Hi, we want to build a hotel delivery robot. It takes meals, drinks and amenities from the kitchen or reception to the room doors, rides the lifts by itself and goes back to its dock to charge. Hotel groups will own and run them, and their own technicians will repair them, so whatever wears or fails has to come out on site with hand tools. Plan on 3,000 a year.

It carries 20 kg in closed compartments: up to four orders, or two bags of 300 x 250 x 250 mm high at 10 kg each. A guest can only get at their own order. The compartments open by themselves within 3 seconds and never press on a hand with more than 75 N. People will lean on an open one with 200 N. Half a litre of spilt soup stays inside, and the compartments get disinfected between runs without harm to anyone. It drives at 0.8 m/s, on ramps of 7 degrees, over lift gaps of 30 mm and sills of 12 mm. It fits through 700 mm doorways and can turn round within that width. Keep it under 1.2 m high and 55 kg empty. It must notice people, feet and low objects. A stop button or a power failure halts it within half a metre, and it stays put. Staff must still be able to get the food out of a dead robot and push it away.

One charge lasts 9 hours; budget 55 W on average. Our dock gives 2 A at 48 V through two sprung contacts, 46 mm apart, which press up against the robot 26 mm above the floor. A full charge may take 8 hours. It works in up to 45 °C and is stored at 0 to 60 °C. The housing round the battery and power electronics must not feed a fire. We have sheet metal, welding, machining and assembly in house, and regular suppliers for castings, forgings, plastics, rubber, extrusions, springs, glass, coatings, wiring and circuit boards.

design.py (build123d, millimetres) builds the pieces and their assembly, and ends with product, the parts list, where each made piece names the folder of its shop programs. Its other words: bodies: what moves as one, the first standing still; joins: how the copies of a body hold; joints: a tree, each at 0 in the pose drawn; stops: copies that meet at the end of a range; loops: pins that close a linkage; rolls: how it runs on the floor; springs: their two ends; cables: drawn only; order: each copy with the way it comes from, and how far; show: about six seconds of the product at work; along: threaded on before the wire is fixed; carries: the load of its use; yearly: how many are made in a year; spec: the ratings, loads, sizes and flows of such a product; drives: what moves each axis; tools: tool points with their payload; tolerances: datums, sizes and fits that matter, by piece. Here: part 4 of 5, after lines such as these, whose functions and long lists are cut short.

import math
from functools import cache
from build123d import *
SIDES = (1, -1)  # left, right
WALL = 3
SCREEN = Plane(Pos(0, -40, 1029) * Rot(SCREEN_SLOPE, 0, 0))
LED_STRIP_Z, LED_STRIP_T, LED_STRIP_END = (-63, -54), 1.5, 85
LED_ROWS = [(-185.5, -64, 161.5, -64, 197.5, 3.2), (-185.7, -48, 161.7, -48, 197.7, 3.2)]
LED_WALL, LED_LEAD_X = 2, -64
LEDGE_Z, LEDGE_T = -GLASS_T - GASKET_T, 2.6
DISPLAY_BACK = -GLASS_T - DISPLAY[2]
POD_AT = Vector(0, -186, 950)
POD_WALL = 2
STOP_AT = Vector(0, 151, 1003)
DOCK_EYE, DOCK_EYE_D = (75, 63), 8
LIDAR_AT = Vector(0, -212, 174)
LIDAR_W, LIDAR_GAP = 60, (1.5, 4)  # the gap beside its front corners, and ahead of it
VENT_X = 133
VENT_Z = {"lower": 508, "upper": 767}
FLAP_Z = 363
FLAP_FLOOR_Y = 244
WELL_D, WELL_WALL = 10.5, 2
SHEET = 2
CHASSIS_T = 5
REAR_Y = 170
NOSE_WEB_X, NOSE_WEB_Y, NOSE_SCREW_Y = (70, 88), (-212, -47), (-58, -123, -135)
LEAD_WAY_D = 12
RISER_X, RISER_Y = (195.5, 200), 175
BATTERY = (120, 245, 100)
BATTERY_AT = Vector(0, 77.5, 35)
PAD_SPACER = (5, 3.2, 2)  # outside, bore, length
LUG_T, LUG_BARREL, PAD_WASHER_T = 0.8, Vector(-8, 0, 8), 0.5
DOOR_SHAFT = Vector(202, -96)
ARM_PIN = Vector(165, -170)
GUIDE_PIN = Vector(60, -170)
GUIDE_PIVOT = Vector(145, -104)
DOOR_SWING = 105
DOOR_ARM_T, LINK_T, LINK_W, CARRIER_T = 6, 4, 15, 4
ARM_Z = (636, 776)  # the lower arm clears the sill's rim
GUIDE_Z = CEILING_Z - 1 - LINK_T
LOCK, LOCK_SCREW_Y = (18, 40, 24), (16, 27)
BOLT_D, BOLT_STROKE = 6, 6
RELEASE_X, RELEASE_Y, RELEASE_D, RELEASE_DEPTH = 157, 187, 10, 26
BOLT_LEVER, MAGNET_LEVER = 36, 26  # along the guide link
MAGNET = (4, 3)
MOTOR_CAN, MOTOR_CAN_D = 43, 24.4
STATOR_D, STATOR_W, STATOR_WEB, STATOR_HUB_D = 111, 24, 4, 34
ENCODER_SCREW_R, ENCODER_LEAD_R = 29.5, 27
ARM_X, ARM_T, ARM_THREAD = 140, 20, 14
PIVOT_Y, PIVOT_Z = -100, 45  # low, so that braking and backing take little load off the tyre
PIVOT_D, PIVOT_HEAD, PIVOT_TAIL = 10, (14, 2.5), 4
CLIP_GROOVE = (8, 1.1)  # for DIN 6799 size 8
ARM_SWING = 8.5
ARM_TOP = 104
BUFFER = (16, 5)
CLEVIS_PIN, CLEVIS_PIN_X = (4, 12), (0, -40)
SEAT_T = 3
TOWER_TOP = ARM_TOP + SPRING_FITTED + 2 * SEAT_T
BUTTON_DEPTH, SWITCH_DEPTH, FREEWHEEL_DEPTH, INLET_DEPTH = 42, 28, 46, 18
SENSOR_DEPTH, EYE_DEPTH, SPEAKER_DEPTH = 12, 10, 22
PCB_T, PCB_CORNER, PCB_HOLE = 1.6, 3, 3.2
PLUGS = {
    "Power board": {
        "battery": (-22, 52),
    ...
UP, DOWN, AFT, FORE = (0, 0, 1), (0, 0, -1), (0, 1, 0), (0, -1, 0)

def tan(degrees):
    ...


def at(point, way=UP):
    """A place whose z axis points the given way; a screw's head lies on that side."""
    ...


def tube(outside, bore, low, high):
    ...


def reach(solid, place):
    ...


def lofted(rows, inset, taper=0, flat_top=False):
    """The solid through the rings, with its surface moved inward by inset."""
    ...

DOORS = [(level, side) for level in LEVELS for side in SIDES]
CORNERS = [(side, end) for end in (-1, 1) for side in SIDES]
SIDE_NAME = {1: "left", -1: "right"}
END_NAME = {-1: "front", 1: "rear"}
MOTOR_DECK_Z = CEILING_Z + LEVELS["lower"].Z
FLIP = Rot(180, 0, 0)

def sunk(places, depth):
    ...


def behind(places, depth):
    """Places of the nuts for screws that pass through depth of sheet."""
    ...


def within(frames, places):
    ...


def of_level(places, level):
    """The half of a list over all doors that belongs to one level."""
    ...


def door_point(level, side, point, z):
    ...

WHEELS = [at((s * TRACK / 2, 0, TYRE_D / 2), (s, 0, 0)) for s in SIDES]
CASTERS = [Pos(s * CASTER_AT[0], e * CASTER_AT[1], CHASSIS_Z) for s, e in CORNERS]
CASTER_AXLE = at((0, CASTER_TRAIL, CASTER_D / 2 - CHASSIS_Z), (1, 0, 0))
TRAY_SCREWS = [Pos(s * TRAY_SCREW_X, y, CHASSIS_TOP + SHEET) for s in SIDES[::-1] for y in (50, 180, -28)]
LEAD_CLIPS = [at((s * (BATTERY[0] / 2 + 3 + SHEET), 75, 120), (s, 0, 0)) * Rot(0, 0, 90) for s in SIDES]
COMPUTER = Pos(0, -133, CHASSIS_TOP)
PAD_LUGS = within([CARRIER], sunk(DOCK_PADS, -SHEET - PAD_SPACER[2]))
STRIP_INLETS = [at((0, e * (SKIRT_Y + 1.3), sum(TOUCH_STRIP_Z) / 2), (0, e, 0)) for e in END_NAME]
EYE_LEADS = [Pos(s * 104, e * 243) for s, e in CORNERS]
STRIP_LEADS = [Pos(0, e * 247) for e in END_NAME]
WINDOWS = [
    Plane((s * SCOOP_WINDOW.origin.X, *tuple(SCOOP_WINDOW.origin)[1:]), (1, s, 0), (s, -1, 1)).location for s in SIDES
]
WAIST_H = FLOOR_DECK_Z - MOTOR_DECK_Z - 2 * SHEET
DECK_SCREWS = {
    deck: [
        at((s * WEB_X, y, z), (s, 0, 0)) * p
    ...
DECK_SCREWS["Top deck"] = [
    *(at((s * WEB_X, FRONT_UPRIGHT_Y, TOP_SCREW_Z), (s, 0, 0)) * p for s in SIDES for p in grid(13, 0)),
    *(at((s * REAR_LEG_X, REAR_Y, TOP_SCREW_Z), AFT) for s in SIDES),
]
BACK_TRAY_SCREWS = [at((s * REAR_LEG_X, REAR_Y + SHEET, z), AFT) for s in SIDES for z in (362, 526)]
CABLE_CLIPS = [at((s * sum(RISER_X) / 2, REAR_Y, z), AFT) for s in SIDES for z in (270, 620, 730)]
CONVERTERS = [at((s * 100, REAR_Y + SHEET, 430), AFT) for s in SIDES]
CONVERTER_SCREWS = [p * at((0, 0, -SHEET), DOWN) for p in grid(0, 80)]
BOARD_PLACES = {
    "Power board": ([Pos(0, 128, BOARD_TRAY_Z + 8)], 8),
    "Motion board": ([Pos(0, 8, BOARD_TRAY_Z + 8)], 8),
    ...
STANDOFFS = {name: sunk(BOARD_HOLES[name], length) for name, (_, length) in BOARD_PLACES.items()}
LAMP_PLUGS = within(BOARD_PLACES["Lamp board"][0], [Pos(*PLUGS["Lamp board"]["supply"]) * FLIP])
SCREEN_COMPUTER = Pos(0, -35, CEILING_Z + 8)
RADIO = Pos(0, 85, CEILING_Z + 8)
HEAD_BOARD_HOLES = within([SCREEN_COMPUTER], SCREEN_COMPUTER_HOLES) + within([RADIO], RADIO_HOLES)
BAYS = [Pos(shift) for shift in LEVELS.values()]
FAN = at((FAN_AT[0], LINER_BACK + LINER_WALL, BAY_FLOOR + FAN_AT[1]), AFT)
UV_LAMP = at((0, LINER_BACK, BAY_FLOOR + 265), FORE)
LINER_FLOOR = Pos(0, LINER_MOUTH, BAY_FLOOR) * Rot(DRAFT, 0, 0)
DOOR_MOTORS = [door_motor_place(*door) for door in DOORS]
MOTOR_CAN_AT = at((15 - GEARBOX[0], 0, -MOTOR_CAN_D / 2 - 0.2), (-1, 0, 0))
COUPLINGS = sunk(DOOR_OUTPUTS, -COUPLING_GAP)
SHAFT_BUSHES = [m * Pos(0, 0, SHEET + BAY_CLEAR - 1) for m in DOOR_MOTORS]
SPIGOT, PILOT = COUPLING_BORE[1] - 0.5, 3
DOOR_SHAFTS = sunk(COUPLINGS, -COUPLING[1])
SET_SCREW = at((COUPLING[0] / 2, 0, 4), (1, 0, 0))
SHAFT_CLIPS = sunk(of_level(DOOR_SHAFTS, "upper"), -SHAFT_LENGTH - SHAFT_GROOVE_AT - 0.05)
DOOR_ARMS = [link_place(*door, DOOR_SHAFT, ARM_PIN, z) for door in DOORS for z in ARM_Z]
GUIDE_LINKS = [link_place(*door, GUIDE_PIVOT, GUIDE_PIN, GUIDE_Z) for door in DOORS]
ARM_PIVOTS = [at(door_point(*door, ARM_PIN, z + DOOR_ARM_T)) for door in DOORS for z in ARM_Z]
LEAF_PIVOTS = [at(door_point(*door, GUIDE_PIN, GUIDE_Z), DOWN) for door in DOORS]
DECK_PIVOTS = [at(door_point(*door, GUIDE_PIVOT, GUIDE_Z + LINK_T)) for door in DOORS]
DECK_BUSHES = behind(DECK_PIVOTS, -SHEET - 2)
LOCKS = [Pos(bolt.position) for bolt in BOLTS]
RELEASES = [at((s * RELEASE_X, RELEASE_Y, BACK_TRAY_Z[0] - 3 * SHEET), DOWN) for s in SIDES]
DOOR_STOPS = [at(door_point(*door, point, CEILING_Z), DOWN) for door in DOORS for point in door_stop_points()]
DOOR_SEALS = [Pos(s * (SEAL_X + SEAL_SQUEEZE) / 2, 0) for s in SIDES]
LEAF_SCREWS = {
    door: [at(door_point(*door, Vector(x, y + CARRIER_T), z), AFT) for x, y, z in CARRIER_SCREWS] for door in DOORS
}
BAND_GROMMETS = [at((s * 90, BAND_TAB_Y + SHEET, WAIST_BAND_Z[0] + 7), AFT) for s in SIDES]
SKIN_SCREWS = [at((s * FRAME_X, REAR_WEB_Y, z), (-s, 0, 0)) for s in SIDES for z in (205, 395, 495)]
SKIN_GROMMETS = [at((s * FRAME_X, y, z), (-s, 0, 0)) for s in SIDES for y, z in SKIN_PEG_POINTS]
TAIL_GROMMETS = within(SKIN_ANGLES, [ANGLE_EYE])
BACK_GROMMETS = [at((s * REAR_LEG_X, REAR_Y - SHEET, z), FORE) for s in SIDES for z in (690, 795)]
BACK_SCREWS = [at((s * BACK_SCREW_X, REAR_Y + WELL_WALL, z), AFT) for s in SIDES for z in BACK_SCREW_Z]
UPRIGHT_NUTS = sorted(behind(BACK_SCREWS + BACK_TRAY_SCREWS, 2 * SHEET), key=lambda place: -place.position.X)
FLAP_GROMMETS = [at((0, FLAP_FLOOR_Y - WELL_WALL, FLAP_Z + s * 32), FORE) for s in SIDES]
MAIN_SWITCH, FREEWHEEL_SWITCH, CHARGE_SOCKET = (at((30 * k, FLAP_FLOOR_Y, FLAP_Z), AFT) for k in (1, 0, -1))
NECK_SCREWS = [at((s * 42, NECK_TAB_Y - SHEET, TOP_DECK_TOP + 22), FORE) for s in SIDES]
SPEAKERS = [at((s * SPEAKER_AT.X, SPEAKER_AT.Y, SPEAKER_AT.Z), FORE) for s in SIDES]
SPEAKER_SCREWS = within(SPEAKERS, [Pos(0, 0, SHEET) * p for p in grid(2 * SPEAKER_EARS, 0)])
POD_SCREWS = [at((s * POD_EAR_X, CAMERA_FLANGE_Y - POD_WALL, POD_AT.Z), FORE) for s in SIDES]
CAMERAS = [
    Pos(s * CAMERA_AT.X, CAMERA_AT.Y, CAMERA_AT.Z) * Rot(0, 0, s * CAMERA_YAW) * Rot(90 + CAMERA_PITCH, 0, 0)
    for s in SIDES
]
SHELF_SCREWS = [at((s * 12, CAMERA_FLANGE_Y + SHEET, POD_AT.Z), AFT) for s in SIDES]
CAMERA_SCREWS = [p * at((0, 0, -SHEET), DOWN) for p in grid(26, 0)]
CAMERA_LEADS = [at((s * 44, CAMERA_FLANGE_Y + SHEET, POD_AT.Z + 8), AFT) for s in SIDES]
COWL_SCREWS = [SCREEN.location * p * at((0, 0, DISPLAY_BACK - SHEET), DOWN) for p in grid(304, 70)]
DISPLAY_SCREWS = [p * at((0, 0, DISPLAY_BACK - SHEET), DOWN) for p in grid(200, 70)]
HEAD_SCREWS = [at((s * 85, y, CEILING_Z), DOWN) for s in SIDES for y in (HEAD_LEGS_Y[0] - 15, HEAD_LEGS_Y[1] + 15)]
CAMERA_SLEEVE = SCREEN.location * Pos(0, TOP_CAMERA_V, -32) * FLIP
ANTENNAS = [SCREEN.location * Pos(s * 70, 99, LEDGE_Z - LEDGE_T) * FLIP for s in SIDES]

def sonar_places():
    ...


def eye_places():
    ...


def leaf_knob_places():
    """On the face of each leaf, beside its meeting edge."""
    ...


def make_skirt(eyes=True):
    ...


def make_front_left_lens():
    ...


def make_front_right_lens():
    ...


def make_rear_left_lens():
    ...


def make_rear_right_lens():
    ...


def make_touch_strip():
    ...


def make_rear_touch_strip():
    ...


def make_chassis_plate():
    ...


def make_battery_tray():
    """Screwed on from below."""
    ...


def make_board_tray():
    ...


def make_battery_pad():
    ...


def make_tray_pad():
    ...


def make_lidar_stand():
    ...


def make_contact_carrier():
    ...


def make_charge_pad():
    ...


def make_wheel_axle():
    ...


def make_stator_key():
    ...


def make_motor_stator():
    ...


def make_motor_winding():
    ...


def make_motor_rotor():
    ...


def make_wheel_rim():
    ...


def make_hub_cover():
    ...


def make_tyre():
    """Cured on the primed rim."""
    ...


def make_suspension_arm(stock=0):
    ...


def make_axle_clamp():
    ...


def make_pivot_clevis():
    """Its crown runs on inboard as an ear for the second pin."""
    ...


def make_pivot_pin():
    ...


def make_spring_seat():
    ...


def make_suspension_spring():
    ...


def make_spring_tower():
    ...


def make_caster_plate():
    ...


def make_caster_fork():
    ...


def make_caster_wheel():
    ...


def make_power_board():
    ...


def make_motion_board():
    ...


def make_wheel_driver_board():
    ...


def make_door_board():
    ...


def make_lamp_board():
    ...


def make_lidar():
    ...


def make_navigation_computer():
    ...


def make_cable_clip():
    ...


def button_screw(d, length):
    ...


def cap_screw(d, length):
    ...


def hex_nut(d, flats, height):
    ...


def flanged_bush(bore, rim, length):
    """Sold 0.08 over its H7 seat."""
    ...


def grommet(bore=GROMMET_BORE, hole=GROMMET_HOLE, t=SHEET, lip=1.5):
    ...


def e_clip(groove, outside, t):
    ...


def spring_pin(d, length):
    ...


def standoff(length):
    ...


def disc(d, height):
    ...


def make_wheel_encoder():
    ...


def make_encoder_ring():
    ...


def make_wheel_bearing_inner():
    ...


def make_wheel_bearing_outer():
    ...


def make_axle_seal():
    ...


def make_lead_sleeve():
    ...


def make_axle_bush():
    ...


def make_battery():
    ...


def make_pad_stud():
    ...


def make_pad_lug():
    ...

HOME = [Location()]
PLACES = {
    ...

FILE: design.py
    "Link magnet": within(GUIDE_LINKS, [Pos(MAGNET_LEVER, 0, LINK_T - MAGNET[1])]),
    "Door coupling": COUPLINGS,
    "Slip ring": sunk(DOOR_SHAFTS, PILOT),
    "Door shaft": DOOR_SHAFTS,
    "Shaft set screw": within(of_level(COUPLINGS, "lower"), [SET_SCREW]),
    "Shaft clip": SHAFT_CLIPS,
    "Shaft bush": SHAFT_BUSHES,
    "Door arm": DOOR_ARMS,
    "Guide link": GUIDE_LINKS,
    "Left door carrier": BAYS,
    "Right door carrier": BAYS,
    "Carrier bush": ARM_PIVOTS + LEAF_PIVOTS,
    "Deck bush": DECK_BUSHES,
    "Arm pivot screw": ARM_PIVOTS,
    "Leaf pivot screw": LEAF_PIVOTS,
    "Deck pivot screw": DECK_PIVOTS,
    "Lower left door": HOME,
    "Lower right door": HOME,
    "Upper left door": HOME,
    "Upper right door": HOME,
    "Lower door seal": DOOR_SEALS,
    "Upper door seal": DOOR_SEALS,
    "Leaf knob": leaf_knob_places(),
    "Door stop": DOOR_STOPS,
    "Door stop nut": behind(DOOR_STOPS, SHEET),
    "Door screw": [place for door in DOORS for place in LEAF_SCREWS[door]],
    "Waist band": HOME,
    "Band grommet": BAND_GROMMETS,
    "Neck cover": HOME,
    "Neck screw": NECK_SCREWS,
    "Speaker": SPEAKERS,
    "Speaker screw": SPEAKER_SCREWS,
    "Stop button": [at(STOP_AT, AFT)],
    "Stop button nut": behind([at(STOP_AT, AFT)], WALL),
    "LED carrier": [SCREEN.location],
    "Band LED strip": [SCREEN.location],
    "Camera pod": [Pos(POD_AT)],
    "Pod screw": POD_SCREWS,
    "Pod nut": behind(POD_SCREWS, POD_WALL + SHEET),
    "Camera shelf": HOME,
    "Shelf screw": SHELF_SCREWS,
    "Stereo camera": CAMERAS,
    "Camera screw": within(CAMERAS, CAMERA_SCREWS),
    "Screen computer": [SCREEN_COMPUTER],
    "Lift radio": [RADIO],
    "Head standoff": sunk(HEAD_BOARD_HOLES, 8),
    "Head board screw": sunk(HEAD_BOARD_HOLES, -PCB_T),
    "Head bracket": HOME,
    "Head screw": HEAD_SCREWS,
    "Head nut": behind(HEAD_SCREWS, 2 * SHEET),
    "Head cowl": HOME,
    "Cowl screw": COWL_SCREWS,
    "Screen gasket": [SCREEN.offset(LEDGE_Z).location],
    "Screen glass": [SCREEN.location],
    "Display": [SCREEN.location],
    "Display screw": within([SCREEN.location], DISPLAY_SCREWS),
    "Ceiling camera": HOME,
    "Antenna": ANTENNAS,
    "Light band": HOME,
    "Back tray": HOME,
    "Back tray screw": BACK_TRAY_SCREWS,
    "Back standoff": STANDOFFS["Door board"],
    "Release knob": RELEASES,
    "Release knob nut": behind(RELEASES, SHEET),
    "Door converter": CONVERTERS[:1],
    "Logic converter": CONVERTERS[1:],
    "Converter screw": within(CONVERTERS, CONVERTER_SCREWS),
    "Upright nut": UPRIGHT_NUTS,
    "Cable clip": CABLE_CLIPS,
    "Skin grommet": SKIN_GROMMETS,
    "Tail grommet": TAIL_GROMMETS,
    "Back grommet": BACK_GROMMETS,
    "Flap grommet": FLAP_GROMMETS,
    "Left side skin": HOME,
    "Right side skin": HOME,
    "Skin screw": SKIN_SCREWS,
    "Upper back panel": HOME,
    "Lower back panel": HOME,
    "Back screw": BACK_SCREWS,
    "Main switch": [MAIN_SWITCH],
    "Main switch nut": behind([MAIN_SWITCH], WELL_WALL),
    "Freewheel switch": [FREEWHEEL_SWITCH],
    "Freewheel switch nut": behind([FREEWHEEL_SWITCH], WELL_WALL),
    "Charge socket": [CHARGE_SOCKET],
    "Charge socket nut": behind([CHARGE_SOCKET], WELL_WALL),
    "Charge flap": HOME,
}


def placed(name, piece):
    return [place * piece for place in PLACES[name]]


def every(*names):
    return [f"{name}-{k + 1}" for name in names for k in range(len(PLACES[name]))]


def share(k, parts, *names):
    """The k-th of so many equal shares of each piece's copies: one side's, one level's, one door's."""
    lists = [every(name) for name in names]
    return [copy for all_of in lists for copy in all_of[k * len(all_of) // parts : (k + 1) * len(all_of) // parts]]


# ======== Pieces

WHITE, GREY, DARK, BLACK = "#eef0f3 plastic", "#b9bcc2 plastic", "#2b2e34 plastic", "#121316 plastic"
BLUE, GREEN, ZINC, RUBBER = "#1b2560 plastic", "#1d6b3a plastic", "zinc steel", "black rubber"
SMOKED = "#121316 smoked plastic"
ALUMINIUM, SECTION = "aluminium 5052-H32", "aluminium 6063-T6"
CASTER = "plate swivel castor 63 mm with ball races and polyurethane tread"
HUB_MOTOR = "frameless outer-rotor brushless motor 48 V 150 W with Hall sensors"
ENCODER = "magnetic ring encoder, 4096 counts"
SWITCH_EDGE = "self-adhesive rubber switch edge 21 x 8, 8k2 end"
DOOR_MOTOR = "DC motor 24 V 6 W with self-locking worm gear 500:1 and encoder"
DOOR_LOCK = "solenoid slam bolt 24 V 3 W, locked by its spring, with cable release, bolt contact and reed door contact"


def made(folder, material, finish, **more):
    return {"folder": folder, "material": material, "finish": finish, **more}


def unit(name, finish, grams, **more):
    return {"bought": name, "finish": finish, "grams": grams, **more}


def inside_threads(screws, grip=SHEET, d=3, pitch=0.5, length=5.5):
    ends = zip(sunk(screws, grip), sunk(screws, grip + length))
    return [
        {"male": False, "d": d, "pitch": pitch, "from": tuple(a.position), "to": tuple(b.position)} for a, b in ends
    ]


def outside_thread(d, pitch, length):
    return [{"male": True, "d": d, "pitch": pitch, "from": [0, 0, 0], "to": [0, 0, -length]}]


# ======== Joins
#
# Machine, shoulder and set screws carry a dry locking patch that their names leave out
# "glue" is retaining compound on stators and bearings, and their own backing on self-adhesive parts


def joined(name, hosts, how):
    """Each host takes an equal share of that piece's copies."""
    return [[copy, host, how] for k, host in enumerate(hosts) for copy in share(k, len(hosts), name)]


REAR_UPRIGHTS = every("Left rear upright", "Right rear upright")
SIDE_SKINS = every("Left side skin", "Right side skin")
RUB_STRIPS = every("Left rub strip", "Right rub strip")
LENSES = every("Front left lens", "Front right lens", "Rear left lens", "Rear right lens")
LEAVES = every("Lower left door", "Lower right door", "Upper left door", "Upper right door")
LEAF_SEALS = every("Lower door seal", "Upper door seal")
CARRIERS = [copy for k in (0, 1) for copy in share(k, 2, "Left door carrier", "Right door carrier")]
GROMMET_HOSTS = [
    host for front, rear in zip(every("Front upright"), REAR_UPRIGHTS) for host in (front, front, front, rear)
]
JOINS = [
    *joined("Arm bush", every("Suspension arm"), "press"),
    *joined("Clevis pin", ["Chassis plate-1"], "press"),
    *joined("Clevis pin", every("Pivot clevis"), "press"),
    *joined("Travel buffer", ["Chassis plate-1"], "glue"),
    *joined("Cable bush", ["Chassis plate-1"], "snap"),
    *joined("Lead sleeve", every("Wheel axle"), "glue"),
    *joined("Axle bush", every("Wheel axle"), "glue"),  # silicone also fills it round the cables
    *joined("Motor stator", every("Wheel axle"), "glue"),  # the key carries the torque
    *joined("Motor rotor", every("Wheel rim"), "glue"),
    *joined("Tyre", every("Wheel rim"), "overmould"),
    *joined("Encoder ring", every("Hub cover")[1::2], "glue"),
    *joined("Wheel bearing inner", every("Wheel axle"), "glue"),
    *joined("Wheel bearing outer", every("Hub cover"), "press"),  # with retaining compound against heat
    *joined("Axle seal", every("Hub cover"), "press"),
    *joined("Battery pad", ["Board tray-1"], "glue"),
    *joined("Tray pad", ["Battery tray-1"], "glue"),
    *joined("Tray standoff", ["Board tray-1"], "press"),
    *joined("Chassis standoff", ["Chassis plate-1"], "press"),
    *joined("Head standoff", ["Top deck-1"], "press"),
    *joined("Back standoff", ["Back tray-1"], "press"),
    *joined("Pad stud", every("Charge pad"), "press"),
    *([lens, "Skirt-1", "glue"] for lens in LENSES),
    *([strip, "Skirt-1", "glue"] for strip in every("Touch strip", "Rear touch strip") + RUB_STRIPS),
    *joined("Dock eye", ["Skirt-1"], "glue"),
    *joined("Cable clip", REAR_UPRIGHTS, "glue"),
    *joined("Base window", ["Base cover-1"], "glue"),
    *joined("Infrared sensor", ["Base cover-1"], "glue"),
    *joined("Ultrasonic sensor", ["Base cover-1"], "glue"),
    *(join for deck in DECK_SCREWS for join in joined(f"{deck} nut", [f"{deck}-1"], "press")),
    *([pin, upright, "press"] for pin, upright in zip(every("Deck pin"), every("Front upright") * len(DECK_SCREWS))),
    *joined("Deck pin", every(*DECK_SCREWS), "press"),
    *joined("Door stop nut", ["Motor deck-1", "Top deck-1"], "press"),
    *joined("Beam nut", every("Short deck beam", "Deck beam"), "press"),
    *joined("Nose web nut", every("Nose web"), "press"),
    *joined("Cover angle nut", every("Cover angle"), "press"),
    *joined("Upright angle nut", every("Upright angle"), "press"),
    *joined("Motor lead clip", ["Board tray-1"], "glue"),
    *joined("Blind grommet", every("Bay liner"), "snap"),
    *joined("Pod nut", ["Top deck-1"], "press"),
    *joined("Bulkhead seal", ["Top deck-1"], "glue"),
    *joined("Bulkhead grommet", ["Top deck-1"], "snap"),
    *joined("Head nut", ["Head bracket-1"], "press"),
    *joined("Upright nut", REAR_UPRIGHTS, "press"),
    *joined("Liner foot", ["Bottom deck-1", "Middle deck-1"], "glue"),
    *joined("Sill rim", every("Bay liner"), "glue"),  # solvent cement
    *joined("Divider", every("Bay liner"), "rests"),
    ["Cup holder-1", "Bay liner-1", "rests"],
    *joined("Link magnet", every("Guide link"), "glue"),
    *joined("Slip ring", every("Door shaft"), "press"),
    *joined("Slip ring", every("Door coupling"), "press"),
    *joined("Door arm", every("Door shaft"), "weld"),  # TIG fillets, in a jig
    *([seal, leaf, "glue"] for seal, leaf in zip(LEAF_SEALS, LEAVES)),
    *joined("Leaf knob", LEAVES, "glue"),
    *joined("Shaft bush", ["Bottom deck-1", "Top deck-1"], "press"),
    *joined("Carrier bush", [carrier for carrier in CARRIERS for _ in ARM_Z] + CARRIERS, "press"),
    *joined("Deck bush", ["Motor deck-1", "Top deck-1"], "press"),
    ["Band LED strip-1", "LED carrier-1", "glue"],
    ["LED carrier-1", "Head cowl-1", "glue"],  # solvent cement
    *([copy, "Head cowl-1", "glue"] for copy in every("Screen gasket", "Ceiling camera", "Antenna", "Light band")),
    ["Screen glass-1", "Screen gasket-1", "glue"],
    ["Display-1", "Screen glass-1", "glue"],  # optically clear adhesive over the whole face
    *joined("Skin grommet", GROMMET_HOSTS, "snap"),
    *joined("Tail grommet", every("Skin angle"), "snap"),
    *joined("Back grommet", REAR_UPRIGHTS, "snap"),
    *joined("Flap grommet", ["Lower back panel-1"], "snap"),
    *joined("Band grommet", ["Motor deck-1"], "snap"),
    *joined("Skin grommet", SIDE_SKINS, "press"),
    *joined("Tail grommet", SIDE_SKINS, "press"),
    *joined("Back grommet", ["Upper back panel-1"], "press"),
    *joined("Band grommet", ["Waist band-1"], "press"),
]

# ======== Motion


def hinge(name, on, point, axis, **more):
    """A joint is named after the body that it moves."""
    return {"name": name, "type": "hinge", "on": on, "moves": name, "at": tuple(point), "axis": axis, **more}


BODIES, JOINTS, LOOPS, STOPS, SPRINGS, DRIVES, ROLLERS = {"frame": []}, [], [], [], [], [], []
ACROSS = (1, 0, 0)
ON_ARM = ["Suspension arm", "Arm bush", "Wheel axle", "Stator key", "Motor stator", "Motor winding", "Wheel encoder"]
ON_ARM += ["Encoder screw", "Lead sleeve", "Axle bush", "Wheel bearing inner", "Axle clamp", "Clamp screw"]
ON_WHEEL = [
    "Wheel rim", "Motor rotor", "Hub cover", "Hub screw", "Tyre", "Wheel bearing outer", "Axle seal", "Encoder ring"
]
ON_DOOR_SHAFT = ["Door shaft", "Door arm", "Arm pivot screw", "Slip ring", "Door coupling", "Door motor output"]

for k, side in enumerate(SIDES):
    arm, wheel, x = f"{SIDE_NAME[side]} suspension", f"{SIDE_NAME[side]} wheel", side * ARM_X
    BODIES[arm] = share(k, 2, *ON_ARM) + share(2 * k, 4, "Spring seat", "Seat screw")
    BODIES[wheel] = share(k, 2, *ON_WHEEL)
    JOINTS.append(hinge(arm, "frame", (x, PIVOT_Y, PIVOT_Z), ACROSS, range=[-ARM_SWING, ARM_SWING]))
    JOINTS.append(hinge(wheel, arm, WHEELS[k].position, ACROSS))
    for end, buffer in zip((ARM_SWING, -ARM_SWING), share(k, 2, "Travel buffer")):
        STOPS.append({"joint": arm, "at": end, "between": [f"Suspension arm-{k + 1}", buffer]})
    ends = {"from": ["frame", (x, 0, TOWER_TOP - SEAT_T)], "to": [arm, (x, 0, ARM_TOP + SEAT_T)]}
    SPRINGS.append({"copy": f"Suspension spring-{k + 1}", **ends})
    # Direct drive: 0.8 m/s is 556 degrees a second on this tyre.
    DRIVES.append(
        {"joint": wheel, "by": share(k, 2, "Motor stator", "Motor rotor"), "rated": 6, "peak": 15, "speed": 556}
    )
    ROLLERS.append([wheel, f"Tyre-{k + 1}"])

for k, (side, end) in enumerate(CORNERS):
    swivel, wheel = (f"{END_NAME[end]} {SIDE_NAME[side]} caster {what}" for what in ("swivel", "wheel"))
    BODIES[swivel], BODIES[wheel] = share(k, 4, "Caster fork"), share(k, 4, "Caster wheel")
    JOINTS.append(hinge(swivel, "frame", CASTERS[k].position, UP))
    JOINTS.append(hinge(wheel, swivel, (CASTERS[k] * CASTER_AXLE).position, ACROSS))
    ROLLERS.append([wheel, f"Caster wheel-{k + 1}"])

for k, (level, side) in enumerate(DOORS):
    shaft, leaf, guide, bolt = (f"{level} {SIDE_NAME[side]} {what}" for what in ("door", "leaf", "guide", "bolt"))
    BODIES[shaft] = [*share(k, 4, *ON_DOOR_SHAFT), every("Shaft set screw", "Shaft clip")[k]]
    BODIES[leaf] = [LEAVES[k], LEAF_SEALS[k], CARRIERS[k], *share(k, 4, "Door screw", "Leaf knob")]
    BODIES[leaf] += [bush for bush, host, _ in JOINS if host == CARRIERS[k]]
    BODIES[guide] = share(k, 4, "Guide link", "Link magnet", "Leaf pivot screw", "Deck pivot screw")
    BODIES[bolt], lock = share(k, 4, "Lock bolt"), share(k, 4, "Door lock", "Lock bolt")
    JOINTS.append(hinge(bolt, "frame", LOCKS[k].position, UP, type="slide", range=[0, BOLT_STROKE]))
    STOPS += [{"joint": bolt, "at": end, "between": lock} for end in (0, BOLT_STROKE)]
    DRIVES.append({"joint": bolt, "by": lock, "rated": 2, "peak": 4, "speed": 60})
    swing = {"range": [0, DOOR_SWING], "after": {bolt: BOLT_STROKE}}
    JOINTS.append(hinge(shaft, "frame", door_point(level, side, DOOR_SHAFT, ARM_Z[1]), (0, 0, side), **swing))
    JOINTS.append(hinge(leaf, shaft, door_point(level, side, ARM_PIN, ARM_Z[1]), (0, 0, side)))
    JOINTS.append(hinge(guide, "frame", door_point(level, side, GUIDE_PIVOT, GUIDE_Z), (0, 0, side)))
    for end, stop in zip((0, DOOR_SWING), share(k, 4, "Door stop")):
        STOPS.append({"joint": shaft, "at": end, "between": [f"Guide link-{k + 1}", stop]})
    LOOPS.append({"between": [leaf, guide], "at": tuple(door_point(level, side, GUIDE_PIN, GUIDE_Z)), "axis": UP})
    DRIVES.append(
        {
            "joint": shaft,
            "by": share(k, 4, "Door gearmotor", "Door motor output"),
            "rated": 1.5,
            "peak": 2.5,
            "speed": 60,
        }
    )

# The flap over the two switches and the charge socket pulls out of its two grommets by its finger notch
BODIES["charge flap"] = ["Charge flap-1"]
PULLS_OUT = {"type": "slide", "range": [0, 40], "comes_out": True, "holds_by": ["Flap grommet-1", "Charge flap-1"]}
JOINTS.append(hinge("charge flap", "frame", (0, FLAP_FLOOR_Y, FLAP_Z), AFT) | PULLS_OUT)


def pair(level, what, value):
    return {f"{level} {SIDE_NAME[side]} {what}": value for side in SIDES}


SHOW = [
    {"move": {"roll": 500}, "seconds": 1.8},
    {"move": pair("upper", "bolt", BOLT_STROKE) | pair("lower", "bolt", BOLT_STROKE), "seconds": 0.2},
    {"move": pair("upper", "door", DOOR_SWING), "seconds": 2},
    {"move": pair("lower", "door", DOOR_SWING), "seconds": 2},
    {"move": pair("upper", "door", 0) | pair("lower", "door", 0), "seconds": 2},
    {"move": pair("upper", "bolt", 0) | pair("lower", "bolt", 0), "seconds": 0.2},
    {"move": {"roll": 0}, "seconds": 1.8},
]

# ======== Order of assembly. Each cable is laid while its way is still open


def put(copies, way=UP, travel=60):
    return {"put": [copies] if isinstance(copies, str) else copies, "from": tuple(way), "travel": travel}


def first(*copies):
    return {"put": list(copies)}


def driven(copies, way=1, travel=25, then=None):
    """Steps for screws, nuts and bushes, each along its own axis; then is the way on out of a closed room."""
    steps = {}
    for copy in copies:
        name, _, number = copy.rpartition("-")
        axis = PLACES[name][int(number) - 1].z_axis.direction * way
        steps.setdefault(tuple(round(v, 5) + 0 for v in axis), []).append(copy)
    if then:
        return [{"put": together, "path": [tuple(Vector(axis) * travel), then]} for axis, together in steps.items()]
    return [put(together, axis, travel) for axis, together in steps.items()]


def group(name, *steps):
    return {"group": name, "steps": list(steps)}


def fitted_to(host, *names):
    return [a for a, b, _ in JOINS if b == host and a.rpartition("-")[0] in names]


def with_nuts(name, nut, travel=25):
    """Each copy gets its clinch nuts on the bench."""
    return [group(copy.lower(), first(copy), *driven(fitted_to(copy, nut), travel=travel)) for copy in every(name)]


def nutted(name):
    return [f"@{copy.lower()}" for copy in every(name)]


def drive_steps(k):
    """One side's hub wheel, suspension arm and spring."""
    name, out = SIDE_NAME[SIDES[k]], Vector(SIDES[k], 0, 0)

    def own(*names):
        return share(k, 2, *names)

    covers, cured_on = [], put(own("Tyre"), out)
    for face, way in enumerate((out, -out)):
        n = 2 * k + face
        steps = [
            first(f"Hub cover-{n + 1}"),
            put(share(n, 4, "Wheel bearing inner", "Wheel bearing outer"), -way),
            put(f"Axle seal-{n + 1}", way),
        ]
        steps += [put(own("Encoder ring"), -way)] * face
        cover = f"hub cover {n + 1}"
        covers.append([group(cover, *steps), put(f"@{cover}", way, 80), *driven(share(n, 4, "Hub screw"))])
    return [
        group(
            f"{name} arm",
            first(*own("Suspension arm")),
            *driven(own("Arm bush"), -1),
            put(f"Spring seat-{2 * k + 1}"),
            put(f"Seat screw-{2 * k + 1}"),
        ),
        {"put": [f"@{name} arm"], "path": [[0, 27, 0], [0, 0, -120]]},
        put(own("Pivot pin"), out, 100),
        put(own("Pivot clip"), FORE, 20),
        group(
            f"{name} hub wheel",
            first(*own("Wheel axle")),
            *driven(own("Stator key", "Lead sleeve")),
            put(own("Motor stator", "Motor winding"), out),
            put(own("Wheel encoder"), -out, 80),
            *driven(own("Encoder screw")),
            group(f"{name} rim", first(*own("Wheel rim")), cured_on, put(own("Motor rotor"), out), *covers[1]),
            put(f"@{name} rim", -out, 100),  # its bearing runs on the axle before the magnets reach the stator
            *covers[0],
            put(own("Axle bush"), -out),
        ),
        put(f"@{name} hub wheel", DOWN, 200),
        put(own("Axle clamp"), DOWN),
        *driven(own("Clamp screw")),
        put(own("Suspension spring"), UP, 100),
        group(
            f"{name} tower",
            first(*own("Spring tower")),
            put(f"Spring seat-{2 * k + 2}", DOWN),
            put(f"Seat screw-{2 * k + 2}", DOWN),
        ),
        put(f"@{name} tower", UP, 120),
        *driven(own("Tower screw")),
    ]


def door_group(k):
    """One leaf's carrier, with its welded shaft, its coupling and its guide link."""
    level, side = DOORS[k]
    name = f"{level} {SIDE_NAME[side]}"
    arms = share(k, 4, "Door arm")
    return group(
        f"{name} door gear",
        first(f"Door shaft-{k + 1}"),
        put(arms[0], DOWN, 50),
        put(arms[1], UP, 160),
        *driven([f"Slip ring-{k + 1}"], -1),
        *driven([f"Door coupling-{k + 1}"], -1),
        group(f"{name} carrier", first(CARRIERS[k]), *driven(fitted_to(CARRIERS[k], "Carrier bush"), -1)),
        put(f"@{name} carrier", FORE),
        group(f"{name} link", first(f"Guide link-{k + 1}"), put(f"Link magnet-{k + 1}")),
        put(f"@{name} link"),
        *driven(share(k, 4, "Arm pivot screw", "Leaf pivot screw")),
    )


def waist_deck_steps(k, deck):
    """A waist deck takes the motors of its own doors."""
    motors = [put(share(n, 4, "Door gearmotor", "Door motor output"), (UP, DOWN)[k]) for n in (2 * k, 2 * k + 1)]
    return [first(f"{deck}-1"), *driven(every(f"{deck} nut")), *motors, *driven(share(k, 2, "Door motor screw"))]


def ceiling_steps(k):
    """A level's doors are hung under its ceiling, and bolted so that they can't swing while it is fitted."""
    steps = [*driven(share(k, 2, "Door stop nut")), *driven(share(k, 2, "Deck bush"), -1)]
    for n in (2 * k, 2 * k + 1):
        gear, leaf = door_group(n), LEAVES[n].lower()
        steps += [put(share(n, 4, "Door lock", "Lock bolt")), *driven(share(n, 4, "Lock screw"))]
        steps += [gear, put(f"@{gear['group']}", DOWN, 160), *driven(share(n, 4, "Deck pivot screw", "Door stop"))]
        keeper = every("Shaft set screw", "Shaft clip")[n]
        steps += [put(keeper, DOOR_MOTORS[n].x_axis.direction, 20)] if k else driven([keeper])
        fittings = [put(LEAF_SEALS[n], (-DOORS[n][1], 0, 0)), put(f"Leaf knob-{n + 1}", FORE)]
        steps.append(group(leaf, first(LEAVES[n]), *fittings))
    return steps + [put(f"@{LEAVES[n].lower()}", (DOORS[n][1] / 4, -1, 0), 200) for n in (2 * k, 2 * k + 1)]


def pinned(deck):
    return [*driven(share(list(DECK_SCREWS).index(deck), 4, "Deck pin")), *driven(every(f"{deck} screw"))]


def bay_steps(k):
    loose = [
        put(f"Divider-{k + 1}", LINER_FLOOR.y_axis.direction * -1, 400),
        {"put": ["Cup holder-1"], "path": [[0, 0, 20], [-20, 0, 0], [0, -400, 0]]},
    ][: 2 - k]
    fittings = [
        put(f"Bay fan-{k + 1}", AFT),
        put(f"Ultraviolet lamp-{k + 1}", FORE, 400),
        *driven(share(k, 2, "Fan screw", "Ultraviolet lamp screw")),
    ]
    fittings += driven(share(k, 2, "Blind grommet"), -1, then=(0, -300, 0))
    rim = put(f"Sill rim-{k + 1}", LINER_FLOOR.y_axis.direction * -1, 200)
    return [
        put(share(k, 2, "Liner foot")),
        group(f"bay {k + 1}", first(f"Bay liner-{k + 1}"), *fittings, *loose, rim),
        put(f"@bay {k + 1}", UP, 650),
        *driven(share(k, 2, "Liner screw")),
    ]


def upright_steps(upright, way=UP):
    fittings = driven(fitted_to(upright, "Upright nut", "Cable clip")) + driven(
        fitted_to(upright, "Skin grommet", "Back grommet"), -1
    )
    return [group(upright.lower(), first(upright), *fittings), put(f"@{upright.lower()}", way, 80)]


ORDER = [
    first("Chassis plate-1"),
    *driven(every("Chassis standoff", "Cable bush"), -1),
    *driven(every("Travel buffer")),
    put(every("Pivot clevis"), DOWN),
    *driven(every("Clevis pin")),
    *driven(every("Clevis screw")),
    *drive_steps(0),
    *drive_steps(1),
    *(put(share(k, 4, "Caster plate", "Caster fork", "Caster wheel"), DOWN, 100) for k in range(4)),
    put(every("Lamp board"), DOWN, 100),
    *driven(every("Caster screw", "Lamp board screw")),
    group(
        "dock contacts",
        first("Contact carrier-1"),
        put(every("Charge pad"), DOWN),
        put(every("Pad stud"), DOWN),
        *(put(every(name), UP, 80) for name in ("Pad spacer", "Pad lug", "Pad washer", "Pad nut")),
    ),
    put("@dock contacts", DOWN, 100),
    group(
        "board tray",
        first("Board tray-1"),
        *driven(every("Tray standoff"), -1),
        *driven(every("Motor lead clip")),
        put("Battery pad-1", DOWN),
    ),
    put("@board tray", UP, 120),
    *driven(every("Carrier screw", "Tray screw")),
    group("battery", first("Battery tray-1"), *driven(every("Tray pad")), put("Battery-1", UP, 200)),
    put("@battery", DOWN, 160),
    *driven(every("Battery screw")),
    put(every("Power board", "Motion board", "Wheel driver board", "Navigation computer", "Skin angle"), UP, 120),
    *with_nuts("Upright angle", "Upright angle nut"),
    *map(put, nutted("Upright angle")),
    *driven(
        every("Power board screw", "Motion board screw", "Wheel driver board screw", "Computer screw", "Angle screw")
    ),
    *driven(every("Tail grommet"), -1),
    group("lidar", first("Lidar stand-1"), put("Lidar-1"), *driven(every("Lidar screw"))),
    put("@lidar", UP, 150),
    put(every("Deck post"), UP, 150),
    *driven(every("Stand screw", "Post foot screw")),
    group(
        "base cover",
        first("Base cover-1"),
        put(every("Base window"), FORE),
        put(every("Infrared sensor", "Ultrasonic sensor"), AFT, 330),
        *with_nuts("Cover angle", "Cover angle nut"),
        *(put(angle, AFT, 330) for angle in nutted("Cover angle")),
        *driven(every("Cover screw")),
    ),
    put("@base cover", FORE, 400),
    *driven(every("Cover foot screw")),
    group(
        "skirt",
        first("Skirt-1"),
        put(LENSES),
        put(["Touch strip-1", *share(0, 2, "Dock eye")], FORE),
        put(["Rear touch strip-1", *share(1, 2, "Dock eye")], AFT),
        *(put(strip, (s, 0, 0)) for strip, s in zip(RUB_STRIPS, SIDES)),
    ),
    put("@skirt", DOWN, 120),
    *driven(every("Skirt screw"), travel=70),
    *(step for upright in REAR_UPRIGHTS for step in upright_steps(upright)),
    *driven(every("Upright screw")),
    *with_nuts("Deck beam", "Beam nut")[:1],
    *with_nuts("Short deck beam", "Beam nut"),
    *map(put, ["@deck beam-1", *nutted("Short deck beam")]),
    group("bottom deck", first("Bottom deck-1"), *driven(every("Bottom deck nut")), put(share(0, 2, "Shaft bush"))),
    put("@bottom deck", FORE, 500),
    *(step for upright, s in zip(every("Front upright"), SIDES) for step in upright_steps(upright, (s, 0, 0))),
    *pinned("Bottom deck"),
    *driven(every("Post top screw") + every("Beam screw")[:-2]),
    *bay_steps(0),
    group(
        "lower door cassette",
        *waist_deck_steps(0, "Motor deck"),
        *driven(every("Band grommet"), -1),
        *with_nuts("Nose web", "Nose web nut", WAIST_H / 2),
        *map(put, nutted("Nose web")),
        *driven(share(0, 2, "Nose web screw")),
        *ceiling_steps(0),
        put("Waist band-1", FORE, 200),
        *driven(share(0, 2, "Door screw")),
    ),
    {"put": ["@lower door cassette"], "path": [[0, 0, 35], [0, -500, 0]]},
    *pinned("Motor deck"),
    group(
        "middle deck",
        *waist_deck_steps(1, "Middle deck"),
        *with_nuts("Deck beam", "Beam nut")[1:],
        put("@deck beam-2", DOWN),
        *driven(every("Beam screw")[-2:]),
    ),
    {"put": ["@middle deck"], "path": [[0, 0, 40], [0, -500, 0]]},
    *pinned("Middle deck"),
    *driven(share(1, 2, "Nose web screw")),
    *bay_steps(1),
    group(
        "head and upper doors",
        first("Top deck-1"),
        *driven(every("Top deck nut", "Pod nut")),
        *driven(every("Head standoff", "Bulkhead grommet") + share(1, 2, "Shaft bush"), -1),
        put("Bulkhead seal-1", AFT),
        group("cameras", first("Camera shelf-1"), *driven(every("Stereo camera")), *driven(every("Camera screw"))),
        put("@cameras", FORE),
        *driven(every("Shelf screw")),
        put("Camera pod-1", FORE, 100),
        *driven(every("Pod screw")),
        *ceiling_steps(1),
        *driven(share(1, 2, "Door screw"), travel=60, then=(0, 0, -320)),
        group(
            "neck",
            first("Neck cover-1"),
            put("Stop button-1", AFT, 200),
            *driven(every("Stop button nut", "Speaker"), travel=60),
            *driven(every("Speaker screw")),
        ),
        put("@neck", UP, 200),
        *driven(every("Neck screw"), then=(0, -80, 200)),
        put(every("Screen computer", "Lift radio"), UP, 200),
        *driven(every("Head board screw")),
        group(
            "cowl",
            first("Head cowl-1"),
            put("Screen gasket-1", SCREEN.z_dir),
            group("screen", first("Screen glass-1"), put("Display-1", -SCREEN.z_dir)),
            put("@screen", SCREEN.z_dir),
            put(every("Ceiling camera", "Antenna"), -SCREEN.z_dir, 100),
            group("band light", first("LED carrier-1"), put("Band LED strip-1", SCREEN.y_dir, 100)),
            put("@band light", -SCREEN.z_dir, 100),
            put("Light band-1", -SCREEN.z_dir, 100),
            *with_nuts("Head bracket", "Head nut"),
            put(nutted("Head bracket"), -SCREEN.z_dir, 150),
            *driven(every("Display screw", "Cowl screw")),
        ),
        put("@cowl", UP, 200),
        *driven(every("Head screw")),
    ),
    put("@head and upper doors", UP, 400),
    *pinned("Top deck"),
    put("Upper back panel-1", AFT, 120),
    *(put(side_skin, (s, 0, 0), 80) for side_skin, s in zip(SIDE_SKINS, SIDES)),
    *driven(every("Skin screw"), travel=50, then=(0, 200, 0)),
    group(
        "back tray",
        first("Back tray-1"),
        *driven(every("Back standoff"), -1),
        *driven(every("Release knob"), travel=40),
        *driven(every("Release knob nut"), travel=30, then=(0, 60, 0)),
        put(every("Door board", "Door converter", "Logic converter"), AFT),
        *driven(every("Door board screw", "Converter screw")),
    ),
    put("@back tray", AFT, 120),
    *driven(every("Back tray screw")),
    group(
        "lower back panel",
        first("Lower back panel-1"),
        put(every("Main switch", "Freewheel switch", "Charge socket", "Flap grommet"), AFT),
        *driven(every("Main switch nut", "Freewheel switch nut", "Charge socket nut"), travel=60),
        put("Charge flap-1", AFT),
    ),
    put("@lower back panel", AFT, 120),
    *driven(every("Back screw"), travel=90),
]

# ======== Cables
#
# Rails
#   48 V, 20 A fuse: battery, main switch, power board. Dock and charge socket feed the charger on that board by
#     diodes and a 4 A fuse. It steps up or down to the battery's voltage, 54.6 V at most, and draws 2 A at most.
#   48 V drive, behind the stop relay: each wheel driver 6 A at peak (1.5 mm2), door converter 3 A fuse. It is
#     precharged for 0.3 s by a switched PTC resistor, and the relay closes once the rail reads full.
#   24 V, 3 A: door converter to door board: four door motors, four locks, two fans, two UV lamps.
#   12 V, 6 A: logic converter to motion board: navigation computer, lidar, head, corner lamps and light band,
#     each behind a resettable fuse of its own.
#   5 V and 3.3 V are made on the motion, wheel driver and door boards, for their sensors and controllers.
# Drivers and inputs
#   Hub motors: phases, Hall sensors and encoder to the wheel driver of that side.
#   Brakes: a relay on each wheel driver shorts the three phases unless its coil, beside the stop relay's, is fed.
#     Without power the laden robot stops in 0.2 m, and creeps at 0.15 m/s on 7 degrees: it has no spring brake.
#     Both shorts run through the freewheel switch, which opens them so that a dead robot can be wheeled away. Its
#     fifth pole lies in the stop button's loop, so that the robot can't drive with its brakes released.
#   Door motors with their encoders, locks, fans and UV lamps: door board. A motor gets 0.6 A to open and 0.27 A
#     to shut, until its lock reads the bolt thrown. A UV lamp's supply runs through its bay's two door contacts.
#     The board reads that supply too: a bay counts as shut only with both contacts made and both bolts thrown.
#     The four motor leads are alike; the bridges of the lower right and upper left doors have their inputs crossed.
#   Sonars, infrared sensors, dock eyes, touch strips, lamps, dock voltage: motion board. Lidar: navigation computer.
#   Cameras, display, speakers and radio: screen computer, on Ethernet to the navigation computer.
#   Stop button: both contacts feed the stop relay, which cuts wheels and doors, the brake relays and the precharge.
#   CAN: navigation computer, motion board with the battery's gauge, left driver, right driver, door board.

BEND, BOWDEN_BEND = 3.5, 7  # diameters
BOWDEN = 3
PHASE_PIN_H = 11
STATOR_LEAD = [(41.2, 13.5), (26, 13.5), (26, 2.8), (0, 2.8)]  # radius and height, from the winding into the axle
ENCODER_CORES = [(ENCODER_LEAD_R, -STATOR_WEB), (ENCODER_LEAD_R, 1.4), (1, 1.4)]
HEAVY_POWER, POWER, DATA, TWIN, SIGNAL = 7, 4, 4, 3, 2.5  # over sheath or sleeve
# Service loops: the lower back panel and the cowl come off by 120, room for a hand, with their leads plugged in.
PANEL_LOOP, COWL_LOOP_X = {"x": 120, "y": 220, "z": 255}, 110


def tail(place, length):
    """The straight end of a cable, out of its socket."""
    return [place.position, (place * Pos(0, 0, length)).position]


def plug(board, name, length, k=0, pin=0):
    """The tail on a board's socket; length counts from the board."""
    piece, contacts = f"{board} board", PHASE_PIN_H if name == "phases" else 0
    socket = BOARD_PLACES[piece][0][k] * Pos(*PLUGS[piece][name], PCB_T)
    return tail(socket * Pos(pin, 0, contacts), length - contacts)


def lead(d, start, *steps, on=(), bend=BEND):
    """A cable from one tail, by steps to new coordinates, to another. Its first points are on the bodies named."""
    line = list(start)
    for step in steps[:-1]:
        line.append(Vector(*(step.get(axis, v) for axis, v in zip("xyz", line[-1]))))
    line += steps[-1][::-1]
    ways = [(b - a).normalized() for a, b in zip(line, line[1:])]
    points = [(line[0], ways[0])]
    for corner, a, b in zip(line[1:], ways, ways[1:]):
        back = max(bend * d * tan(a.get_angle(b) / 2), 1)
        points += [(corner - a * back, a), (corner + b * back, b)]
    points.append((line[-1], ways[-1]))
    bodies = [*on, *["frame"] * len(points)]
    return {"d": d, "finish": RUBBER, "through": [[body, list(p), list(way)] for body, (p, way) in zip(bodies, points)]}


def computer_port(x):
    return tail(COMPUTER * at((x, 45, 13), AFT), 22)


def head_port(x, length, y=20):
    return tail(SCREEN_COMPUTER * Pos(x, y, 14), length)

def converter_port(k, x, length):
    return tail(CONVERTERS[k] * at((x, 48, 12), AFT), length)


def freewheel_port(x, z, length):
    return tail(Pos(x, 0, z) * behind([FREEWHEEL_SWITCH], FREEWHEEL_DEPTH)[0], length)


def power_leads():
    battery = tail(Pos(BATTERY_AT) * at((-22, BATTERY[1] / 2, 93), AFT), 32)
    yield lead(HEAVY_POWER, plug("Power", "battery", 32), {"y": battery[1].Y}, battery)
    gauge = tail(Pos(BATTERY_AT) * at((-47, BATTERY[1] / 2, 93), AFT), 20)
    yield lead(SIGNAL, plug("Motion", "battery", 42), {"x": -56, "y": 60}, {"y": gauge[1].Y}, gauge)
    switch = tail(behind([MAIN_SWITCH], SWITCH_DEPTH)[0], 28)
    loop = [PANEL_LOOP, {"x": switch[1].X, "y": switch[1].Y, "z": 320}]
    yield lead(HEAVY_POWER, plug("Power", "main switch", 40), *loop, switch)
    socket = tail(behind([CHARGE_SOCKET], INLET_DEPTH)[0], 20)
    loop = [PANEL_LOOP | {"x": -PANEL_LOOP["x"]}, {"x": socket[1].X, "y": socket[1].Y, "z": 320}]
    yield lead(POWER, plug("Power", "charge socket", 50), *loop, socket)
    for place, pin in zip(PAD_LUGS, (-2, 2)):
        lug = tail(place * Pos(LUG_BARREL), 72 + pin)
        yield lead(SIGNAL, plug("Power", "dock", 24, pin=pin), {"y": lug[1].Y}, {"z": lug[1].Z}, lug)
    yield lead(POWER, plug("Power", "logic converter", 84), {"x": -88}, converter_port(1, 12, 145))
    yield lead(POWER, plug("Motion", "supply", 74), {"x": -80}, {"x": -112, "y": 100}, converter_port(1, -12, 156))
    yield lead(POWER, plug("Power", "door converter", 70), {"x": 100}, converter_port(0, 0, 160))
    yield lead(POWER, tail(CONVERTERS[0] * Pos(0, 0, 24), 18), plug("Door", "supply", 34))
    yield lead(SIGNAL, plug("Power", "frame", 26), {"x": -76}, tail(TRAY_SCREWS[0] * Pos(0, 4, 1), 40))
    yield lead(SIGNAL, plug("Motion", "control", 22), {"y": 128}, plug("Power", "control", 22))


def wheel_leads(k):
    """Two cables leave the axle's bore and rise through the foot of the spring tower; their loops end in a clip."""
    side, arm = SIDES[k], [f"{SIDE_NAME[SIDES[k]]} suspension"]
    yield lead(5, plug("Power", f"wheel {k + 1}", 30), plug("Wheel driver", "supply", 77, k))
    yield lead(SIGNAL, plug("Power", f"brake {k + 1}", 58), plug("Wheel driver", "brake", 105, k))
    release = freewheel_port(side * 3, -3, 16)
    yield lead(POWER, plug("Wheel driver", "freewheel", 116, k), {"y": release[1].Y}, {"x": release[1].X}, release)
    x, _, z = (LEAD_CLIPS[k] * Pos(0, 0, RISER_Y - REAR_Y)).position
    phases = [{"z": 158}, {"x": side * 80, "y": -4}, {"x": x, "y": 20, "z": z + 2}, {"y": 104}]
    phases.append({"x": side * 98, "y": 108, "z": 150})
    sensors = [{"z": 132}, {"x": side * 92, "y": 20, "z": 126}, {"x": x, "y": 50, "z": z - 2}, {"y": 110}]
    sensors += [{"x": side * 84, "y": 140, "z": 128}, {"y": 209}]
    for d, y, name, steps, rise in ((4, -1.6, "phases", phases, 45), (3, 2, "sensors", sensors, 22)):
        sheath = WHEELS[k] * at((y, 0, -14), DOWN)
        cores = [(WHEELS[k] * Pos(y / 2, -r, z)).position for r, z in STATOR_LEAD]
        yield lead(1.5, cores, [sheath.position], on=arm * 8)  # the cores without their sheath
        yield lead(d, tail(sheath, 63), *steps, plug("Wheel driver", name, rise, k), on=arm * 5)
    cores = [(WHEELS[k] * Pos(0, -r, z)).position for r, z in ENCODER_CORES]
    yield lead(1.5, cores, [sheath.position], on=arm * 8)  # they join the Hall sensors' cores in one sheath


def bus_leads():
    yield lead(SIGNAL, computer_port(28), {"z": 179}, plug("Motion", "bus in", 26))
    yield lead(SIGNAL, plug("Motion", "bus out", 22), {"x": 96}, {"y": 150}, plug("Wheel driver", "bus in", 50))
    across = [{"x": 100}, {"y": 222}, {"x": -96}]
    yield lead(SIGNAL, plug("Wheel driver", "bus out", 13), *across, plug("Wheel driver", "bus in", 13, 1))
    yield lead(SIGNAL, plug("Wheel driver", "bus out", 120, 1), {"x": -30, "y": 200}, plug("Door", "bus in", 20))


def base_leads():
    for k, sonar in enumerate(behind(sonar_places(), SENSOR_DEPTH), 1):
        yield lead(SIGNAL, plug("Motion", f"sonar {k}", 20), {"y": -90}, tail(sonar, 20))
    for k, (side, sensor) in enumerate(zip(SIDES, behind(WINDOWS, WALL + SENSOR_DEPTH)), 1):
        yield lead(
            SIGNAL, plug("Motion", f"infrared {k}", 20), {"y": -90}, {"x": side * 50, "y": -175}, tail(sensor, 15)
        )
    for k, (side, end) in enumerate(CORNERS):
        y, hole = -100 if end < 0 else 205, EYE_LEADS[k].position
        yield lead(SIGNAL, plug("Motion", f"lamp {k + 1}", 18), {"x": side * 66}, {"y": y}, tail(LAMP_PLUGS[k], 40))
        down = [{"y": y, "z": 150}, {"x": hole.X, "y": hole.Y, "z": 115}, {"z": DOCK_EYE[1]}]
        yield lead(
            SIGNAL,
            plug("Motion", f"eye {k + 1}", 14),
            {"x": side * 72},
            *down,
            tail(behind(eye_places(), EYE_DEPTH)[k], 15),
        )
    for k, (rise, inlet, hole) in enumerate(zip((14, 34), STRIP_INLETS, STRIP_LEADS), 1):
        yield lead(TWIN, plug("Motion", f"strip {k}", rise), {"x": 0, "y": hole.position.Y}, tail(inlet * FLIP, 22))
    lidar = [Pos(LIDAR_AT) * at((s * 15, LIDAR_W / 2, 15), AFT) for s in SIDES]
    yield lead(DATA, tail(lidar[0], 116), computer_port(15))
    yield lead(SIGNAL, tail(lidar[1], 20), plug("Motion", "lidar", 36))
    yield lead(POWER, computer_port(-29), {"z": 179}, plug("Motion", "computer", 26))


def bay_leads():
    waist = {"z": MOTOR_DECK_Z + 6}
    for k, motor in enumerate(DOOR_MOTORS, 1):
        socket, end = plug("Door", f"motor {k}", 32), motor * MOTOR_CAN_AT * Pos(0, 0, MOTOR_CAN)
        past_web = [{"x": DOORS[k - 1][1] * (NOSE_WEB_X[1] + (8 if k < 3 else 13))} | waist, {"y": -20 + 10 * k}]
        yield lead(POWER, tail(end, 11), *past_web, {"x": socket[1].X, "y": 130}, {"y": socket[1].Y}, socket)
    for k, (side, lower, upper) in enumerate(zip(SIDES, LOCKS, LOCKS[2:]), 1):
        socket, end = plug("Door", f"lock {k}", 20), lower * at((-side * LOCK[0] / 2, 22, 8), (-side, 0, 0))
        past_web = [{"y": -100} | waist, {"y": -30}]
        yield lead(SIGNAL, tail(end, 16), *past_web, {"x": socket[1].X, "y": 110}, {"y": socket[1].Y}, socket)
        socket, end = plug("Door", f"lock {k + 2}", 20), upper * at((0, LOCK[1] - 8, 8), AFT)
        down = [{"x": side * 74}, {"y": RISER_Y}, {"z": 800}, {"x": socket[1].X, "y": socket[1].Y, "z": 740}]
        yield lead(SIGNAL, tail(end, 190), *down, socket)
    lamps = within(BAYS, [UV_LAMP * FLIP])
    fans = [bay * FAN * at((0, s * 20, 5), (0, s, 0)) for bay, s in zip(BAYS, (-1, 1))]
    yield lead(TWIN, plug("Door", "fan 1", 24), {"x": VENT_X}, {"z": VENT_Z["lower"]}, tail(fans[0], 24))
    yield lead(TWIN, plug("Door", "fan 2", 24), {"x": 76}, {"z": 730}, {"y": 158}, tail(fans[1], 60))
    yield lead(TWIN, plug("Door", "lamp 1", 24), {"x": 88}, {"z": 553}, {"y": 140}, tail(lamps[0], 24))
    yield lead(TWIN, plug("Door", "lamp 2", 24), {"x": 82}, {"z": 820}, tail(lamps[1], 40))


def release_cables():
    for side, lower, upper, knob in zip(SIDES, LOCKS, LOCKS[2:], behind(RELEASES, RELEASE_DEPTH)):
        inner, outer = (tail(Pos(side * dx, 0) * knob, 40) for dx in (-2, 2))
        route = [{"x": inner[1].X, "y": 120}, {"y": RELEASE_Y}]
        yield lead(BOWDEN, tail(lower * at((0, LOCK[1] - 8, 5), AFT), 130), *route, inner, bend=BOWDEN_BEND)
        route = [{"x": side * 82, "y": 110}, {"y": RISER_Y + 1}, {"z": 825}, {"y": RELEASE_Y, "z": 790}]
        route.append({"x": outer[1].X, "z": 660})
        yield lead(BOWDEN, tail(upper * at((0, LOCK[1] - 8, 5), AFT), 130), *route, outer, bend=BOWDEN_BEND)


def riser(side, lane):
    """Up the clips of a rear upright, and past the top deck's edge into the head."""
    return [
        {"y": RISER_Y}, {"x": side * RISER_X[lane]}, {"z": 760 + 8 * lane}, {"x": side * (58 + 6 * lane)}, {"z": 925}
    ]


def head_leads():
    to_computer = [[{"y": 110}, {"x": s * 40, "y": 60, "z": 947}, head_port(s * 40, 16)] for s in SIDES]
    yield lead(POWER, plug("Motion", "head", 56), {"x": 70, "y": 70}, *riser(1, 0), *to_computer[0])
    yield lead(DATA, computer_port(-52), {"z": 215}, *riser(-1, 0), *to_computer[1])
    button = tail(at(STOP_AT, FORE) * Pos(0, 0, BUTTON_DEPTH), 24)
    loop_in, loop_out = freewheel_port(-3, 3, 16), freewheel_port(3, 3, FLAP_FLOOR_Y - FREEWHEEL_DEPTH - RISER_Y)
    yield lead(TWIN, plug("Power", "stop button", 60), {"x": -40, "y": loop_in[1].Y}, {"z": loop_in[1].Z}, loop_in)
    to_head = [{"x": 140}, {"x": 165, "z": 378}, *riser(1, 1)[1:]]
    yield lead(TWIN, loop_out, *to_head, {"y": button[1].Y}, {"z": STOP_AT.Z}, button)
    aim = SCREEN.location * at((LED_LEAD_X, 0, sum(LED_STRIP_Z) / 2), FORE)
    band = tail(aim * Pos(0, 0, -reach(SCREEN * lofted(LED_ROWS, 0), aim)), 28)
    yield lead(SIGNAL, plug("Motion", "band", 50), {"x": -70}, *riser(-1, 1), {"y": band[1].Y}, band)
    for side, speaker, camera, eye in zip(SIDES, SPEAKERS, CAMERAS, CAMERA_LEADS):
        yield lead(TWIN, tail(speaker * Pos(0, 0, SPEAKER_DEPTH), 14), {"x": side * 30}, head_port(side * 30, 27))
        through = [{"x": eye.position.X, "y": -155, "z": eye.position.Z}, {"y": -125}, {"y": -105, "z": 955}]
        yield lead(TWIN, tail(camera * FLIP, 15), *through, head_port(side * 38, 24, -20))
    loop = [{"x": -COWL_LOOP_X, "y": 68, "z": 1010}, {"x": 0, "z": 958}]
    yield lead(TWIN, tail(CAMERA_SLEEVE * Pos(0, 0, 4), 20), *loop, head_port(0, 27))
    display, socket = tail(SCREEN.location * at((0, 0, DISPLAY_BACK), DOWN), 20), head_port(0, 25, 0)
    yield lead(DATA, display, {"x": COWL_LOOP_X}, {"y": socket[1].Y, "z": socket[1].Z}, socket)
    yield lead(SIGNAL, tail(RADIO * Pos(12, 0, 7), 23), head_port(12, 16))
    feeds = [tail(antenna * Pos(-s * 28, 0, 1), 12) for antenna, s in zip(ANTENNAS, SIDES)]
    yield lead(1.2, feeds[0], {"x": COWL_LOOP_X, "z": 1045}, {"z": 970}, tail(RADIO * Pos(20, -8, 7), 46))
    yield lead(1.2, feeds[1], {"x": -COWL_LOOP_X, "z": 1000}, {"x": -14}, {"z": 950}, head_port(-14, 19))


CABLES = [*power_leads(), *wheel_leads(0), *wheel_leads(1), *bus_leads(), *base_leads(), *bay_leads(), *head_leads()]
CABLES += release_cables()


if __name__ == "__main__":
    assembly = Compound(
        children=[
            *placed("Chassis plate", make_chassis_plate()),  # Chassis plate
            *placed("Caster plate", make_caster_plate()),  # Caster plate
            *placed("Caster fork", make_caster_fork()),  # Caster fork
            *placed("Caster wheel", make_caster_wheel()),  # Caster wheel
            *placed("Caster screw", button_screw(5, 8)),  # Caster screw
            *placed("Pivot clevis", make_pivot_clevis()),  # Pivot clevis
            *placed("Clevis screw", button_screw(6, 12)),  # Clevis screw
            *placed("Clevis pin", spring_pin(*CLEVIS_PIN)),  # Clevis pin
            *placed("Suspension arm", make_suspension_arm()),  # Suspension arm
            *placed("Arm bush", flanged_bush(PIVOT_D, 18, 9)),  # Arm bush
            *placed("Pivot pin", make_pivot_pin()),  # Pivot pin
            *placed("Pivot clip", e_clip(CLIP_GROOVE[0], 16, 1)),  # Pivot clip
            *placed("Travel buffer", disc(*BUFFER)),  # Travel buffer
            *placed("Spring seat", make_spring_seat()),  # Spring seat
            *placed("Seat screw", button_screw(5, 8)),  # Seat screw
            *placed("Suspension spring", make_suspension_spring()),  # Suspension spring
            *placed("Spring tower", make_spring_tower()),  # Spring tower
            *placed("Tower screw", button_screw(5, 10)),  # Tower screw
            *placed("Wheel axle", make_wheel_axle()),  # Wheel axle
            *placed("Stator key", make_stator_key()),  # Stator key
            *placed("Motor stator", make_motor_stator()),  # Motor stator
            *placed("Motor winding", make_motor_winding()),  # Motor winding
            *placed("Motor rotor", make_motor_rotor()),  # Motor rotor
            *placed("Wheel encoder", make_wheel_encoder()),  # Wheel encoder
            *placed("Encoder screw", button_screw(3, 6)),  # Encoder screw
            *placed("Encoder ring", make_encoder_ring()),  # Encoder ring
            *placed("Wheel bearing inner", make_wheel_bearing_inner()),  # Wheel bearing inner
            *placed("Wheel bearing outer", make_wheel_bearing_outer()),  # Wheel bearing outer
            *placed("Axle seal", make_axle_seal()),  # Axle seal
            *placed("Wheel rim", make_wheel_rim()),  # Wheel rim
            *placed("Hub cover", make_hub_cover()),  # Hub cover
            *placed("Hub screw", button_screw(4, 10)),  # Hub screw
            *placed("Tyre", make_tyre()),  # Tyre
            *placed("Axle clamp", make_axle_clamp()),  # Axle clamp
            *placed("Clamp screw", cap_screw(6, 20)),  # Clamp screw
            *placed("Lead sleeve", make_lead_sleeve()),  # Lead sleeve
            *placed("Axle bush", make_axle_bush()),  # Axle bush
            *placed("Cable bush", grommet(LEAD_WAY_D - 3, LEAD_WAY_D, CHASSIS_T, 1)),  # Cable bush
            *placed("Battery tray", make_battery_tray()),  # Battery tray
            *placed("Battery", make_battery()),  # Battery
            *placed("Battery pad", make_battery_pad()),  # Battery pad
            *placed("Tray pad", make_tray_pad()),  # Tray pad
            *placed("Battery screw", button_screw(5, 8)),  # Battery screw
            *placed("Board tray", make_board_tray()),  # Board tray
            *placed("Motor lead clip", make_cable_clip()),  # Motor lead clip
            *placed("Tray screw", button_screw(5, 8)),  # Tray screw
            *placed("Tray standoff", standoff(8)),  # Tray standoff
            *placed("Chassis standoff", standoff(12)),  # Chassis standoff
            *placed("Power board", make_power_board()),  # Power board
            *placed("Power board screw", button_screw(3, 6)),  # Power board screw
            *placed("Motion board", make_motion_board()),  # Motion board
            *placed("Motion board screw", button_screw(3, 6)),  # Motion board screw
            *placed("Wheel driver board", make_wheel_driver_board()),  # Wheel driver board
            *placed("Wheel driver board screw", button_screw(3, 6)),  # Wheel driver board screw
            *placed("Lamp board", make_lamp_board()),  # Lamp board
            *placed("Lamp board screw", button_screw(3, 6)),  # Lamp board screw
            *placed("Door board", make_door_board()),  # Door board
            *placed("Door board screw", button_screw(3, 6)),  # Door board screw
            *placed("Navigation computer", make_navigation_computer()),  # Navigation computer
            *placed("Computer screw", button_screw(4, 6)),  # Computer screw
            *placed("Lidar stand", make_lidar_stand()),  # Lidar stand
            *placed("Stand screw", button_screw(4, 6)),  # Stand screw
            *placed("Lidar", make_lidar()),  # Lidar
            *placed("Lidar screw", button_screw(3, 6)),  # Lidar screw
            *placed("Contact carrier", make_contact_carrier()),  # Contact carrier
            *placed("Carrier screw", button_screw(4, 8)),  # Carrier screw
            *placed("Charge pad", make_charge_pad()),  # Charge pad
            *placed("Pad stud", make_pad_stud()),  # Pad stud
            *placed("Pad spacer", tube(*PAD_SPACER[:2], 0, PAD_SPACER[2])),  # Pad spacer
            *placed("Pad lug", make_pad_lug()),  # Pad lug
            *placed("Pad washer", tube(7, 3.2, 0, PAD_WASHER_T)),  # Pad washer
            *placed("Pad nut", hex_nut(3, 5.5, 2.4)),  # Pad nut
            *placed("Skirt", make_skirt()),  # Skirt
            *placed("Front left lens", make_front_left_lens()),  # Front left lens
            *placed("Front right lens", make_front_right_lens()),  # Front right lens
            *placed("Rear left lens", make_rear_left_lens()),  # Rear left lens
            *placed("Rear right lens", make_rear_right_lens()),  # Rear right lens
            *placed("Touch strip", make_touch_strip()),  # Touch strip
            *placed("Rear touch strip", make_rear_touch_strip()),  # Rear touch strip
